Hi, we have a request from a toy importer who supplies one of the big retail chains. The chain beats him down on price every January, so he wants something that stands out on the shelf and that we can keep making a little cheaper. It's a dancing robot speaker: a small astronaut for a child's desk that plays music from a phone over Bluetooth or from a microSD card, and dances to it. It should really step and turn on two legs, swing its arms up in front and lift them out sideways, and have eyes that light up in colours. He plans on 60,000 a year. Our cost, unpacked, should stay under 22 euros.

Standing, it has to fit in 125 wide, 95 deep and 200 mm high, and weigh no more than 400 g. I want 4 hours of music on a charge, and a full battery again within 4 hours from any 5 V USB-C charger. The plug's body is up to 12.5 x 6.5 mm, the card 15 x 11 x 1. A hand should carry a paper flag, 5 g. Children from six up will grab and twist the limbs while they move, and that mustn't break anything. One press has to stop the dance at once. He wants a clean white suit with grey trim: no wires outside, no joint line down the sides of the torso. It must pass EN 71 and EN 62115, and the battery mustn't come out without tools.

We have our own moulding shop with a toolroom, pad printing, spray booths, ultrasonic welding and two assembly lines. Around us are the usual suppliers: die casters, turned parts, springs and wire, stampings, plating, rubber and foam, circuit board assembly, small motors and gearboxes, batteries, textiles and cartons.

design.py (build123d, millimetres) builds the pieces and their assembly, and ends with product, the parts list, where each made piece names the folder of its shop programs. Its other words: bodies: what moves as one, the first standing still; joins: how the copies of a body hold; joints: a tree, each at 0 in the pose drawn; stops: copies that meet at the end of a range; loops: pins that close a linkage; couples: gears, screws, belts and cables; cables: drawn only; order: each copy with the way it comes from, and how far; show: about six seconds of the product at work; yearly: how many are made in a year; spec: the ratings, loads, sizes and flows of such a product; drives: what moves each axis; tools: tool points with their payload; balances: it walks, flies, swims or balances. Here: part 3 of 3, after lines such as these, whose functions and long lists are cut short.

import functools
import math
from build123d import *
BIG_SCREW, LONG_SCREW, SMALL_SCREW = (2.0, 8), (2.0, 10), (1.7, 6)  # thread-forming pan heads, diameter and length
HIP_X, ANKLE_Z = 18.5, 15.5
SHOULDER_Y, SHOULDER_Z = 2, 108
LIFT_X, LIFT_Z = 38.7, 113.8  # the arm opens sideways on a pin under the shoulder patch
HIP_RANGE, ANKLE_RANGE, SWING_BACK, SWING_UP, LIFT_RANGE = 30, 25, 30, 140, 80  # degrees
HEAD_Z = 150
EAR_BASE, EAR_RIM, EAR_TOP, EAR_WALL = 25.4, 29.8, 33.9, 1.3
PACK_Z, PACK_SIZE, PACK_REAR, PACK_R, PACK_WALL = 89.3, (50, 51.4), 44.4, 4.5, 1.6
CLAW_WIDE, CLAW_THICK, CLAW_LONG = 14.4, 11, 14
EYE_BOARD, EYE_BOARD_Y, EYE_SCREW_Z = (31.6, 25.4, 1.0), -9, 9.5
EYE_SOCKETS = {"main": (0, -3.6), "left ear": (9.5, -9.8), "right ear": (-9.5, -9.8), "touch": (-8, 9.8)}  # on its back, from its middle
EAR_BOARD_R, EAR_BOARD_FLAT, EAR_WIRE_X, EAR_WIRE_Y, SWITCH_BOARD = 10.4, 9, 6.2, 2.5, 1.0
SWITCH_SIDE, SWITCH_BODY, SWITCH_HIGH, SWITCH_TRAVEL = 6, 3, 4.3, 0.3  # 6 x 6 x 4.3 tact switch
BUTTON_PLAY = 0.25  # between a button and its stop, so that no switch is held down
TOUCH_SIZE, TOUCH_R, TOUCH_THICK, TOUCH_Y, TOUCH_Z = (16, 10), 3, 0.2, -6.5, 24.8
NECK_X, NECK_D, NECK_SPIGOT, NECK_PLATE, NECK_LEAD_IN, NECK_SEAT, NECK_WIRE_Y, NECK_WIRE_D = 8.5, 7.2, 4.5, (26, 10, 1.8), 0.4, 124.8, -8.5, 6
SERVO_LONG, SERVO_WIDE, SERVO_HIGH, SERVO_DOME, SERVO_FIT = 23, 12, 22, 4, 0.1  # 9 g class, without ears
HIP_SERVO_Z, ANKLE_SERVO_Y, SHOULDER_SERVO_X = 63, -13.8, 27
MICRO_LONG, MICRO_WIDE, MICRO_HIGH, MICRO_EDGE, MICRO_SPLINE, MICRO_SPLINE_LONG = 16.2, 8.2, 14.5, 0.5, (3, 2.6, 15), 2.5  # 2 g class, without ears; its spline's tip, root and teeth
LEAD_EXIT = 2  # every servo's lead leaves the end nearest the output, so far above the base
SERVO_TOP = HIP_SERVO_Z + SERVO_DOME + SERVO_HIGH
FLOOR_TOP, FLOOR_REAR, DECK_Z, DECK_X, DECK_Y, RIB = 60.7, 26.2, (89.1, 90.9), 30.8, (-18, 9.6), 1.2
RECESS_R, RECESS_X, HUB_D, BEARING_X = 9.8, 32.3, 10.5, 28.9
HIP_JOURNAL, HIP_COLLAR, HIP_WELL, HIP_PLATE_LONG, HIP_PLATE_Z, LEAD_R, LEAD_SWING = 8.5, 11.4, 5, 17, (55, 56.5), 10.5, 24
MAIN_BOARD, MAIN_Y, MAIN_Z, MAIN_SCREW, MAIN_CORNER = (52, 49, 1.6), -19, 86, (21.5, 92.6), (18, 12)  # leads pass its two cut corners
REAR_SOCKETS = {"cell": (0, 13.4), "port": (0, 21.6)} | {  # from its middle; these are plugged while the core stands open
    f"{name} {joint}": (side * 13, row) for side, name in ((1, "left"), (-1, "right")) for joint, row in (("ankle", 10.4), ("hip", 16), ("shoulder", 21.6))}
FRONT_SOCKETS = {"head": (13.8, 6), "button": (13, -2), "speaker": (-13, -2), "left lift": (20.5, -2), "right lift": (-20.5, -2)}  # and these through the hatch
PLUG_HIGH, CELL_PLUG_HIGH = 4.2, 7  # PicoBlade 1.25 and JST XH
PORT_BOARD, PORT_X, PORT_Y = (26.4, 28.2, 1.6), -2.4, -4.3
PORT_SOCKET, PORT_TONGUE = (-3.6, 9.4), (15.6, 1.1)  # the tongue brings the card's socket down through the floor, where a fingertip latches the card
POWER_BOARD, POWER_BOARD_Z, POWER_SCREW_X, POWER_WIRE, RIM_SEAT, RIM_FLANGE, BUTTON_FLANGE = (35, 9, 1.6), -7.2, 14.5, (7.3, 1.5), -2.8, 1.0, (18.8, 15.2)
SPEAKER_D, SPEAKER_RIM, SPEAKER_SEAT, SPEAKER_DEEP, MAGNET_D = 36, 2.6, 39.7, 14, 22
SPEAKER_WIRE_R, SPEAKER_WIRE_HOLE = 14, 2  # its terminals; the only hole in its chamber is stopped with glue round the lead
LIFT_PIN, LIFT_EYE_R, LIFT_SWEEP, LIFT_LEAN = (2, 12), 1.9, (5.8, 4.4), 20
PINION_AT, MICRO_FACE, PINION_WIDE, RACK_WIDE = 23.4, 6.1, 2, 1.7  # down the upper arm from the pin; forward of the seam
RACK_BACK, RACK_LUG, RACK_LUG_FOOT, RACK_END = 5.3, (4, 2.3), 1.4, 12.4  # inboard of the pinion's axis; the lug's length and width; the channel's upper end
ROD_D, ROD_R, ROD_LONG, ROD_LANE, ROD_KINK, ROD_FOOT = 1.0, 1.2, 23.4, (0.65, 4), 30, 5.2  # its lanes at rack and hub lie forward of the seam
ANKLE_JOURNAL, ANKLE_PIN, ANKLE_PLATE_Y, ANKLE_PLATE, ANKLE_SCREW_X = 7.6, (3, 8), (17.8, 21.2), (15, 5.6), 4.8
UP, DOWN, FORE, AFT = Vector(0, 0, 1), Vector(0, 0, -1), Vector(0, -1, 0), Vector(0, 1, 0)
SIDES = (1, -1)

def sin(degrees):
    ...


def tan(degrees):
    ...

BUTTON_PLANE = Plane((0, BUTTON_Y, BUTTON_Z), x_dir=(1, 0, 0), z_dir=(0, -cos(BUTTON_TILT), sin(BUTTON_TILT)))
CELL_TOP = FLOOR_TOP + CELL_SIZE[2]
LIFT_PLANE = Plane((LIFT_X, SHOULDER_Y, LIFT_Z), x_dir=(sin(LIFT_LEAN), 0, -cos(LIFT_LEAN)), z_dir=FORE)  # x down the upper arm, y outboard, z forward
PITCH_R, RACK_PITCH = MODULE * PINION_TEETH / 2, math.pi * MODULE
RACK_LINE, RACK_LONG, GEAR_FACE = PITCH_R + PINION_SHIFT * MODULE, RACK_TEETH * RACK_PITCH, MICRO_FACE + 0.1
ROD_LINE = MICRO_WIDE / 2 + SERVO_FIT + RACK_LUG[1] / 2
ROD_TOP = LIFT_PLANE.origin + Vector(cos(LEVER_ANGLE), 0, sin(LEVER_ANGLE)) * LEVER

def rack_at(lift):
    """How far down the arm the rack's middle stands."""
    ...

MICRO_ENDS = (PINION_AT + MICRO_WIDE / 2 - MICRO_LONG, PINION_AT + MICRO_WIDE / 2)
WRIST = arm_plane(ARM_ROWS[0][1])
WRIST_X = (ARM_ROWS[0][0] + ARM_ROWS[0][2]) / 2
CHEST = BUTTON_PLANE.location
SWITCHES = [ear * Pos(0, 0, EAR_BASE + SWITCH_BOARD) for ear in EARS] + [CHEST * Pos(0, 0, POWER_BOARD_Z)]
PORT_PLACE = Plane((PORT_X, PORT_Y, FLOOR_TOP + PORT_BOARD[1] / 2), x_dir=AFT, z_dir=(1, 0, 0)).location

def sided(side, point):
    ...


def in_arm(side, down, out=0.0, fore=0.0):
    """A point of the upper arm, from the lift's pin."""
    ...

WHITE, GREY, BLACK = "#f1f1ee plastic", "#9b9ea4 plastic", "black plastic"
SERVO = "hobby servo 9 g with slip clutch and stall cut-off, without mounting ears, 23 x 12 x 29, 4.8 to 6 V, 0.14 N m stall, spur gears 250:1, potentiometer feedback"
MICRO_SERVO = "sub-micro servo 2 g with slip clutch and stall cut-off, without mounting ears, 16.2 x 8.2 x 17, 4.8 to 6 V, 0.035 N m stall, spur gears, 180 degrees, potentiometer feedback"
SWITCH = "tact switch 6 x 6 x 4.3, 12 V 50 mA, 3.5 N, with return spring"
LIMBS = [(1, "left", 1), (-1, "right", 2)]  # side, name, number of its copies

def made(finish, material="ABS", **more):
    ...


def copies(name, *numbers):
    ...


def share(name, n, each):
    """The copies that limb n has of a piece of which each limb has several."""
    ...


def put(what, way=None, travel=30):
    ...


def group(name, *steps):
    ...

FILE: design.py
MADE = {
    "Torso shell": made(WHITE), "Torso floor": made(WHITE), "Chassis": made(BLACK), "Chest panel": made(GREY), "Power button": made(GREY), "Button rim": made("chrome"),
    "Backpack": made(GREY), "Speaker grille": made(GREY), "Speaker gasket": made("black foam", "foam"), "Battery pad": made("black foam", "foam"),
    "Helmet front": made(WHITE), "Helmet rear": made(WHITE), "Helmet band": made(WHITE), "Visor": made("smoked black clear plastic", "PC"),
    "Eye mask": made(BLACK), "Eye diffuser": made("opal white plastic", "PC"), "Ear": made(GREY), "Ear button": made(GREY), "Neck": made(BLACK), "Touch pad": made("copper", "copper"),
    "Left arm front": made(WHITE), "Left arm rear": made(WHITE), "Right arm front": made(WHITE), "Right arm rear": made(WHITE), "Hand": made(GREY),
    "Shoulder hub": made(GREY, "PA6-GF30"), "Lift pinion": made("white plastic", "acetal (POM)"), "Lift rack": made(BLACK, "PA6"), "Push rod": made("blackened steel", "spring steel"),
    "Leg front": made(WHITE), "Leg rear": made(WHITE), "Knee pad": made(GREY), "Hip horn": made(BLACK, "acetal (POM)"),
    "Ankle horn": made(WHITE, "acetal (POM)"), "Ankle bracket": made(WHITE, "acetal (POM)"), "Shoe": made(WHITE), "Sole": made(GREY), "Sole pad": made("grey rubber", "rubber NR"),
    "Main board": made("green", "FR4"), "Port board": made("green", "FR4"), "Eye board": made("black", "FR4"), "Power switch board": made("green", "FR4"), "Ear switch board": made("green", "FR4"),
}
pieces = {name: {"folder": name.lower().replace(" ", "_"), **words} for name, words in MADE.items()}
for joint in ("Shoulder", "Hip", "Ankle"):
    pieces[f"{joint} servo"] = {"bought": SERVO, "finish": "#2038a0 plastic", "material": "ABS", "grams": 8.6}
    pieces[f"{joint} servo output"] = {"bought": SERVO, "finish": "white plastic", "material": "acetal (POM)", "grams": 0.4}
pieces |= {
    "Lift servo": {"bought": MICRO_SERVO, "finish": BLACK, "material": "ABS", "grams": 2.2},
    "Lift servo output": {"bought": MICRO_SERVO, "finish": BLACK, "material": "PA6", "grams": 0.1},
    "Tact switch": {"bought": SWITCH, "finish": BLACK, "material": "PA6", "grams": 0.2},
    "Tact switch plunger": {"bought": SWITCH, "finish": BLACK, "material": "PA6", "grams": 0.03},
    "Speaker": {"bought": "loudspeaker 36 mm, 3 ohm 5 W", "finish": "blackened steel", "material": "steel DC01", "grams": 22},
    "Battery": {"bought": "lithium polymer cell 103450, 3.7 V 1.8 Ah, 3C, built in, with protection board and thermistor", "finish": "aluminium", "grams": 33},
    "Lift pin": {"bought": "ISO2338 %gx%g" % LIFT_PIN}, "Ankle pin": {"bought": "ISO2338 %gx%g" % ANKLE_PIN},
}
pieces |= {f"{use} screw": {"bought": "TAPPING %gx%g" % BIG_SCREW} for use in ("Backpack", "Chassis", "Floor", "Helmet", "Visor", "Sole")}
pieces |= {f"{use} screw": {"bought": "TAPPING %gx%g" % LONG_SCREW} for use in ("Arm", "Neck")}
pieces |= {f"{use} screw": {"bought": "TAPPING %gx%g" % SMALL_SCREW} for use in ("Switch board", "Main board", "Eye board", "Hub", "Hip horn", "Leg", "Ankle horn", "Shoe")}

bodies, joints, loops, couples, drives, tools, stops = {"torso": ["Torso shell-1"]}, [], [], [], [], [], []
joins = [["Helmet band-1", "Helmet rear-1", "snap"], ["Touch pad-1", "Helmet front-1", "glue"], ["Battery pad-1", "Battery-1", "glue"], ["Battery-1", "Torso floor-1", "glue"],  # on a strip of tape
         ["Backpack-1", "Torso shell-1", "glue"], ["Speaker-1", "Backpack-1", "glue"], ["Tact switch-3", "Power switch board-1", "solder"]]
arm_steps, leg_steps = [], []
for side, name, n in LIMBS:
    front, rear, out = f"{name.title()} arm front-1", f"{name.title()} arm rear-1", (side, 0, 0)
    bodies |= {
        f"{name} leg": [f"{piece}-{n}" for piece in ("Hip servo output", "Hip horn", "Hip horn screw", "Leg front", "Leg rear", "Knee pad", "Ankle servo", "Ankle pin")] + share("Leg screw", n, 2),
        f"{name} foot": [f"{piece}-{n}" for piece in ("Ankle servo output", "Ankle horn", "Ankle horn screw", "Ankle bracket", "Shoe", "Sole", "Sole pad")] + share("Shoe screw", n, 4) + share("Sole screw", n, 4),
        f"{name} shoulder": [f"{piece}-{n}" for piece in ("Shoulder servo output", "Shoulder hub", "Hub screw")],
        f"{name} arm": [front, rear, f"Hand-{n}", f"Lift servo-{n}", f"Lift pin-{n}", *share("Arm screw", n, 2)],
        f"{name} pinion": [f"Lift servo output-{n}", f"Lift pinion-{n}"], f"{name} rack": [f"Lift rack-{n}"], f"{name} push rod": [f"Push rod-{n}"],
    }
    joints += [  # a hip has its whole range while the other turns the same way; with the other at rest the shoes meet at 27 degrees
        {"name": f"{name} hip", "type": "hinge", "on": "torso", "moves": f"{name} leg", "at": [side * HIP_X, 0, FLOOR_TOP], "axis": [0, 0, 1], "range": [-HIP_RANGE, HIP_RANGE]},
        {"name": f"{name} ankle", "type": "hinge", "on": f"{name} leg", "moves": f"{name} foot", "at": [side * HIP_X, 0, ANKLE_Z], "axis": [0, -side, 0], "range": [-ANKLE_RANGE, ANKLE_RANGE]},
        {"name": f"{name} shoulder", "type": "hinge", "on": "torso", "moves": f"{name} shoulder", "at": [side * RECESS_X, SHOULDER_Y, SHOULDER_Z], "axis": [-1, 0, 0], "range": [-SWING_BACK, SWING_UP]},
        {"name": f"{name} lift", "type": "hinge", "on": f"{name} shoulder", "moves": f"{name} arm", "at": [side * LIFT_X, SHOULDER_Y, LIFT_Z], "axis": [0, -side, 0], "range": [0, LIFT_RANGE]},
        {"name": f"{name} pinion", "type": "hinge", "on": f"{name} arm", "moves": f"{name} pinion", "at": list(in_arm(side, PINION_AT, 0, MICRO_FACE)), "axis": [0, -side, 0]},
        {"name": f"{name} rack", "type": "slide", "on": f"{name} arm", "moves": f"{name} rack", "at": list(in_arm(side, rack_at(0), -RACK_BACK, GEAR_FACE)), "axis": list(sided(side, LIFT_PLANE.x_dir))},
        {"name": f"{name} push rod", "type": "hinge", "on": f"{name} rack", "moves": f"{name} push rod", "at": list(in_arm(side, rack_at(0), -ROD_LINE, ROD_LANE[1])), "axis": [0, -side, 0]},
    ]
    loops.append({"between": [f"{name} push rod", f"{name} shoulder"], "at": list(sided(side, ROD_TOP)), "axis": [0, 1, 0]})
    couples.append({"follows": f"{name} pinion", "drive": f"{name} rack", "ratio": math.degrees(1 / PITCH_R), "between": [f"Lift pinion-{n}", f"Lift rack-{n}"]})
    drives += [{"joint": f"{name} {joint.lower()}", "by": [f"{joint} servo-{n}", f"{joint} servo output-{n}"], "rated": 0.07, "peak": 0.14, "speed": 400} for joint in ("Hip", "Ankle", "Shoulder")]
    drives.append({"joint": f"{name} lift", "by": [f"Lift servo-{n}", f"Lift servo output-{n}"], "rated": 0.025, "peak": 0.05, "speed": 400})
    tools.append({"on": f"Hand-{n}", "at": list(WRIST.from_local_coords((side * (WRIST_X + 5), 0, -CLAW_LONG / 2))), "payload_kg": 0.005})
    joins += [[f"Knee pad-{n}", f"Leg front-{n}", "glue"], [f"Sole pad-{n}", f"Sole-{n}", "glue"], [f"Tact switch-{n}", f"Ear switch board-{n}", "solder"],
              [f"Lift pinion-{n}", f"Lift servo output-{n}", "press"]]
    arm_steps += [
        group(f"{name} lift servo", put([f"Lift servo-{n}", f"Lift servo output-{n}"]), put(f"Lift pinion-{n}", FORE, 10)),
        group(f"{name} arm rear", put(rear), put(f"@{name} lift servo", FORE), put(f"Lift pin-{n}", FORE, 12)),
        # The lift's plug goes in by the empty bearing and to its socket in the hatch; the hub's groove then slides over the lead
        put(f"Shoulder hub-{n}", out), put(f"Hub screw-{n}", out), put(f"@{name} arm rear", AFT, 40),
        put(f"Push rod-{n}", FORE), put(f"Lift rack-{n}", FORE), put(front, FORE, 40), put(f"Hand-{n}", -WRIST.z_dir, 25), put(share("Arm screw", n, 2), AFT),
    ]
    leg_steps += [  # the ankle's plug goes up through the floor to its socket before the leg is closed
        put(f"Hip horn-{n}", DOWN), put(f"Hip horn screw-{n}", DOWN),
        group(f"{name} leg rear", put(f"Leg rear-{n}"), put(f"Ankle pin-{n}", AFT, 12), put([f"Ankle servo-{n}", f"Ankle servo output-{n}"], FORE)), put(f"@{name} leg rear", AFT, 50),
        group(f"{name} leg front", put(f"Leg front-{n}"), put(f"Knee pad-{n}", FORE, 10)), put(f"@{name} leg front", FORE, 40), put(share("Leg screw", n, 2), AFT),
        put(f"Ankle horn-{n}", FORE, 15), put(f"Ankle horn screw-{n}", FORE, 15), put(f"Ankle bracket-{n}", AFT, 15),
        put(f"Shoe-{n}", DOWN), put(share("Shoe screw", n, 4), DOWN, 15), put(f"Sole-{n}", DOWN, 15), put(share("Sole screw", n, 4), DOWN, 15), put(f"Sole pad-{n}", DOWN, 10),
    ]

BUTTONS = [("left ear", "Ear button-1", "Ear-1"), ("right ear", "Ear button-2", "Ear-2"), ("power", "Power button-1", "Button rim-1")]
for n, ((name, cap, rim), place) in enumerate(zip(BUTTONS, SWITCHES), 1):
    bodies[f"{name} button"] = [cap, f"Tact switch plunger-{n}"]  # below 0 only the cap moves, in its play, and the plunger stays
    joints.append({"name": f"{name} button", "type": "slide", "on": "torso", "moves": f"{name} button", "at": list(place.position), "axis": list(-Plane(place).z_dir), "range": [-BUTTON_PLAY, SWITCH_TRAVEL],
                   "holds_by": [f"Tact switch-{n}", f"Tact switch plunger-{n}"]})
    stops += [{"joint": f"{name} button", "at": -BUTTON_PLAY, "between": [cap, rim]}, {"joint": f"{name} button", "at": SWITCH_TRAVEL, "between": [f"Tact switch plunger-{n}", f"Tact switch-{n}"]}]

INTO_CHEST = -BUTTON_PLANE.z_dir
order = [
    # The core stands open on its legs until cell, port board and six servos are plugged in, and is tried so
    put("Torso floor-1"), put("Port board-1", UP), *(put([f"Hip servo-{n}", f"Hip servo output-{n}"], UP) for n in (1, 2)), put("Battery-1", UP, 40), put("Battery pad-1", UP, 10),
    group("chassis", put("Chassis-1"), put("Main board-1", FORE, 15), put(copies("Main board screw", 1, 2), FORE, 15)),
    put("@chassis", UP, 45), put(copies("Floor screw", 1, 2, 3, 4), DOWN, 15),
    *leg_steps, *(put([f"Shoulder servo-{n}", f"Shoulder servo output-{n}"], UP) for n in (1, 2)),
    # The shell goes over it with the speaker's lead hanging out of the hatch
    group("backpack", put("Backpack-1"), put("Speaker-1", AFT), put("Speaker gasket-1", AFT, 10), put("Speaker grille-1", AFT)),
    group("shell", put("Torso shell-1"), put("@backpack", AFT), put(copies("Backpack screw", 1, 2, 3, 4), FORE, 70)),
    put("@shell", UP, 65), put(copies("Chassis screw", 1, 2), UP, 15), *arm_steps,
    # Speaker, button and head harness are plugged in the hatch, and their spare loops lie before the main board
    group("power switch", put("Power switch board-1"), put(["Tact switch-3", "Tact switch plunger-3"], -INTO_CHEST, 10)),
    group("chest", put("Chest panel-1"), put("Button rim-1", INTO_CHEST, 12), put("Power button-1", INTO_CHEST, 12), put("@power switch", INTO_CHEST, 12), put(copies("Switch board screw", 1, 2), INTO_CHEST, 12)),
    {"put": ["@chest"], "path": [[0, 0, 2.4], [0, -65, 0]]}, put("Neck-1", UP, 15), put(copies("Neck screw", 1, 2), UP, 15),
    # Every lead of the head is plugged into the eye board before the rear shell goes on
    *(step for side, name, n in LIMBS for step in (
        group(f"{name} ear switch", put(f"Ear switch board-{n}"), put([f"Tact switch-{n}", f"Tact switch plunger-{n}"], (side, 0, 0), 10)),
        group(f"{name} ear", put(f"Ear-{n}"), put(f"Ear button-{n}", (-side, 0, 0), 15), put(f"@{name} ear switch", (-side, 0, 0), 15)))),
    group("face", put("Helmet front-1"), put(copies("Eye diffuser", 1, 2), FORE, 20), put("Eye mask-1", FORE, 20), put("Visor-1", FORE, 20), put(copies("Visor screw", 1, 2), AFT),
          put("Touch pad-1", AFT, 20), put("Eye board-1", AFT), put(copies("Eye board screw", 1, 2), AFT), put("@left ear", AFT), put("@right ear", AFT)),
    put("@face", FORE, 40), put("Helmet rear-1", AFT, 40), put(copies("Helmet screw", 1, 2), AFT, 40), put("Helmet band-1", AFT),
]


def lead(cores, *corners):
    """The cores of a cable, bunched along straight runs between corners (body, point), each corner rounded."""
    d, colours = cores
    ring = 0.51 * d / sin(180 / len(colours)) if len(colours) > 1 else 0
    points = [Vector(point) for _, point in corners]
    ways = [(b - a).normalized() for a, b in zip(points, points[1:])]
    across = Plane(points[0], z_dir=ways[0]).x_dir
    stations = [(corners[0][0], points[0], ways[0], across)]
    for (body, _), corner, before, after in zip(corners[1:], points[1:], ways, ways[1:]):
        bend = before.get_angle(after)
        reach, turned = (BEND * d + ring) * tan(bend / 2), across.rotate(Axis((0, 0, 0), before.cross(after)), bend)
        stations += [(body, corner - before * reach, before, across), (body, corner + after * reach, after, turned)]
        across = turned
    stations.append((corners[-1][0], points[-1], ways[-1], across))
    return [{"d": d, "finish": f"{colour} rubber",
             "through": [[body, [round(v, 3) for v in point + across.rotate(Axis((0, 0, 0), way), 360 * k / len(colours)) * ring], [round(v, 3) for v in way]] for body, point, way, across in stations]}
            for k, colour in enumerate(colours)]


def on(body, *points, side=1):
    return [(body, (side * x, y, z)) for x, y, z in points]


def main_plug(name, y, high=PLUG_HIGH):
    """A lead's last corner, at y, and its end in a socket of the main board."""
    x, z = (REAR_SOCKETS | FRONT_SOCKETS)[name]
    return on("torso", (x, y, MAIN_Z + z), (x, MAIN_Y + high if name in REAR_SOCKETS else MAIN_Y - MAIN_BOARD[2] - high, MAIN_Z + z))


def eye_plug(name, y, high=PLUG_HIGH, across=0):
    x, z = EYE_SOCKETS[name]
    return on("torso", (x + across, y, HEAD_Z + z), (x + across, EYE_BOARD_Y + EYE_BOARD[2] + high, HEAD_Z + z))


# Rails
#   VBUS    5 V, 0.8 A    USB-C inlet on the port board; feeds the TP4056 charger, 0.75 A, which watches the cell's thermistor
#   VBAT    3.0 to 4.2 V  protected 3C cell, 5.4 A, on a five-core lead with doubled 3 A poles, through a 7 A resettable fuse
#                         Its peak is 5.3 A: 3.7 at the servo converter's limit, 1.0 for the amplifier, 0.6 for 3.3 V. Branches: 1 A fuse to the port board, 1k to the button
#   VSERVO  5 V, 2.3 A    TPS61089 step-up converter behind the SiS415DNT switch; 2 A dancing. When more is asked it sags at its limit, and the cell is spared
#   +3V3    3.3 V, 0.6 A  AP2112K; an MT3608 step-up stage holds its input up while the cell sags, down to 2 V. Feeds the ESP32, the card and the eye board
#   VTOUCH  2.5 V         MCP1700 on the eye board, for the touch sensor alone
# Loads and inputs
#   Hip, ankle, shoulder servos: 0.65 A stalled; lift servos: 0.3 A. Each holds its own bridge and potentiometer, slips when it is forced, and switches off in a stall.
#     Each takes ground, VSERVO through a 0.5 A resettable fuse of its own, and a pulse from the ESP32, by a three-core lead and a 1 A plug. There are no brakes.
#     The controller starts them in turn, and ends the dance when the cell reads 3.5 V at rest, with a tenth of its charge left.
#   Speaker: MAX98357A, twin lead.  Eye lamps: three AO3400A, 0.1 A, six-core head harness.
#   Ear keys (two wires each) and crown pad (one wire): resistor ladder on the eye board, head harness, ADC input.
#   Chest button: twin lead to the latch. It is the stop: a press opens the servo switch without the controller, and holding it for about 25 s resets the controller and drops the latch.
#   A charging plug opens the servo switch the same way, by the port harness's ninth core, so that the knees cannot strike it.
# Each lead ends at the mouth of its socket, without its plug
BEND = 3.15  # radius, in diameters of a core
SERVO_LEAD, CELL_LEAD = (0.6, ["brown", "red", "orange"]), (1.1, ["red", "red", "yellow", "black", "black"])  # diameter and colours of the cores
HEAD_HARNESS, PORT_HARNESS = (0.6, ["orange", "red", "green", "blue", "white", "black"]), (0.6, ["red", "black", "yellow", "orange", "white", "grey", "green", "blue", "brown"])
BUTTON_LEAD, SPEAKER_LEAD, TOUCH_WIRE, RED_WIRE, BLACK_WIRE = (0.6, ["white", "black"]), (0.7, ["red", "black"]), (0.7, ["yellow"]), (0.7, ["red"]), (0.7, ["black"])
port_plug = (PORT_PLACE * Pos(*PORT_SOCKET, PORT_BOARD[2] + PLUG_HIGH)).position
button_pads = (CHEST * Pos(POWER_WIRE[0], 0, POWER_BOARD_Z - POWER_BOARD[2])).position
speaker_z, touch_x = PACK_Z + SPEAKER_WIRE_R, EYE_SOCKETS["touch"][0]

cables = [
    *lead(CELL_LEAD, *on("torso", (24.4, 16, CELL_TOP), (24.4, 16, 99.6), (25.5, 8.5, 99.6), (26.6, 2.5, 95.3), (26.3, -7.2, 95.3), side=-1), *main_plug("cell", -7.2, CELL_PLUG_HIGH)),
    *lead(PORT_HARNESS, *on("torso", port_plug, (6.5, port_plug.Y, port_plug.Z), (6.5, -8.2, 92), (6.5, -6.5, 103)), *main_plug("port", -8)),
    *lead(HEAD_HARNESS, *eye_plug("main", 0)[::-1], *on("torso", (0, 0, 137), (0, NECK_WIRE_Y, 130), (0, NECK_WIRE_Y, 115), (4, -15, 113), (19.6, -17, 110), (19.6, -22.4, 102), (19.3, -29, 91),
                                                        (16.8, -29.3, 74), (8.5, -29.3, 74), (8.5, -30, 88)), *main_plug("head", -29)),
    *lead(BUTTON_LEAD, *on("torso", button_pads, (6.6, -22.3, 99.2), (5, -26, 93), (4, -27.2, 76), (13, -27.2, 76)), *main_plug("button", -27.2)),
    *lead(SPEAKER_LEAD, *on("torso", (0, SPEAKER_SEAT - 3.3, speaker_z), (0, 20, speaker_z), (-5.2, 18, 116.5), (-5.2, -14, 116.5), (-19.3, -17, 110), (-19.3, -22.4, 102), (-18, -28, 91),
                            (-16.5, -29, 72), (-7, -29, 72), (-7, -29, 80)), *main_plug("speaker", -28)),
    *lead(TOUCH_WIRE, *on("torso", (-5, -3, HEAD_Z + TOUCH_Z - TOUCH_THICK), (-5, -3, 169), (touch_x, 3, 165)), *eye_plug("touch", 3)),
]
for side, name, n in LIMBS:
    hip_exit, ankle_exit = SERVO_TOP - LEAD_EXIT, ANKLE_SERVO_Y + SERVO_DOME + SERVO_HIGH - LEAD_EXIT
    shoulder_exit, lift_exit = SHOULDER_SERVO_X - SERVO_DOME - SERVO_HIGH + LEAD_EXIT, MICRO_FACE - MICRO_HIGH + LEAD_EXIT
    ankle = [(0, ankle_exit, ANKLE_Z - SERVO_WIDE / 2), (0, ankle_exit, 7.2), (1, 14.8, 7.2), (4.4, 13.6, 14), (4.4, 13.6, 18.5), (0, 14, 24), (0, 14, 38), (0, -LEAD_R, 48), (0, -LEAD_R, 64)]
    lift = [(MICRO_ENDS[1], 0, lift_exit), (MICRO_ENDS[1] + 2.4, 0, lift_exit), (MICRO_ENDS[1] + 2.4, 4.6, -3.8), (25, 5.2, 0.9), (10, 4.8, 0.9), (4, 2.6, 0)]
    cables += [
        *lead(SERVO_LEAD, *on("torso", (HIP_X, SERVO_WIDE / 2, hip_exit), (HIP_X, 8.3, hip_exit), (HIP_X, 8.2, 75), (9.9, 8.1, 75), (9.9, -8.3, 75), (9.9, -8.3, 92), (9.6, -11.5, 96), side=side),
              *main_plug(f"{name} hip", -11.5)),
        *lead(SERVO_LEAD, *on(f"{name} leg", *((HIP_X + x, y, z) for x, y, z in ankle), side=side), *on("torso", (9.7, -LEAD_R, 64), (9.7, -LEAD_R, 92), side=side), *main_plug(f"{name} ankle", -12.3)),
        *lead(SERVO_LEAD, *on("torso", (shoulder_exit, SHOULDER_Y, SHOULDER_Z + SERVO_WIDE / 2), (shoulder_exit, SHOULDER_Y, 116.3), (shoulder_exit, -4.5, 116.3), (6, -7, 111), side=side),
              *main_plug(f"{name} shoulder", -9)),
        *lead(SERVO_LEAD, *((f"{name} arm", in_arm(side, *at)) for at in lift), *on(f"{name} shoulder", (38.6, SHOULDER_Y, 110.9), (38.6, SHOULDER_Y, 103.8), (27.9, SHOULDER_Y, 103.8), side=side),
              *on("torso", (27.9, SHOULDER_Y, 99.1), (28.2, -6.5, 99.1), (27.5, -13, 106), (23, -23.5, 100), (22.5, -27.6, 90), side=side), *main_plug(f"{name} lift", -27.6)),
    ]
    for row, wire in zip(SIDES, (RED_WIRE, BLACK_WIRE)):
        z = HEAD_Z + row * EAR_WIRE_X
        cables += lead(wire, *on("torso", (EAR_BASE, EAR_WIRE_Y, z), (17 - 3.5 * (row + 1), EAR_WIRE_Y, z), side=side), *eye_plug(f"{name} ear", EAR_WIRE_Y, across=-0.6 * row * side))


def pose(hips=0, left_ankle=0, right_ankle=0, swing=(0, 0), lift=(0, 0), seconds=0.8):
    return {"move": {"left hip": hips, "right hip": hips, "left ankle": left_ankle, "right ankle": right_ankle,
                     "left shoulder": swing[0], "right shoulder": swing[1], "left lift": lift[0], "right lift": lift[1]}, "seconds": seconds}


product = {
    "name": "Dancing astronaut toy robot speaker",
    "yearly": 60000,
    "pieces": pieces, "bodies": bodies, "joins": joins, "joints": joints, "stops": stops, "loops": loops, "couples": couples, "drives": drives, "tools": tools, "cables": cables, "order": order,
    "balances": True,  # it walks and dances on stored steps, without a balance sensor
    "show": [
        {"move": {"power button": SWITCH_TRAVEL}, "seconds": 0.3}, {"move": {"power button": 0}, "light": True, "seconds": 0.3},
        pose(18, 10, -10, (130, -25), (10, 0)), pose(-18, -10, 10, (-25, 130), (0, 10)), pose(0, -20, -20, (0, 0), (75, 75)),
        pose(22, 0, 0, (90, 90), (30, 30)), pose(-22, 0, 0, (135, 135), (10, 10)), pose(0, 12, 12, (40, 40), (50, 50)), pose(),
    ],
    "spec": {"size": [112, 84, 178], "grams": 326, "volts": 3.7, "watts": 1.65, "run_hours": 4},
}
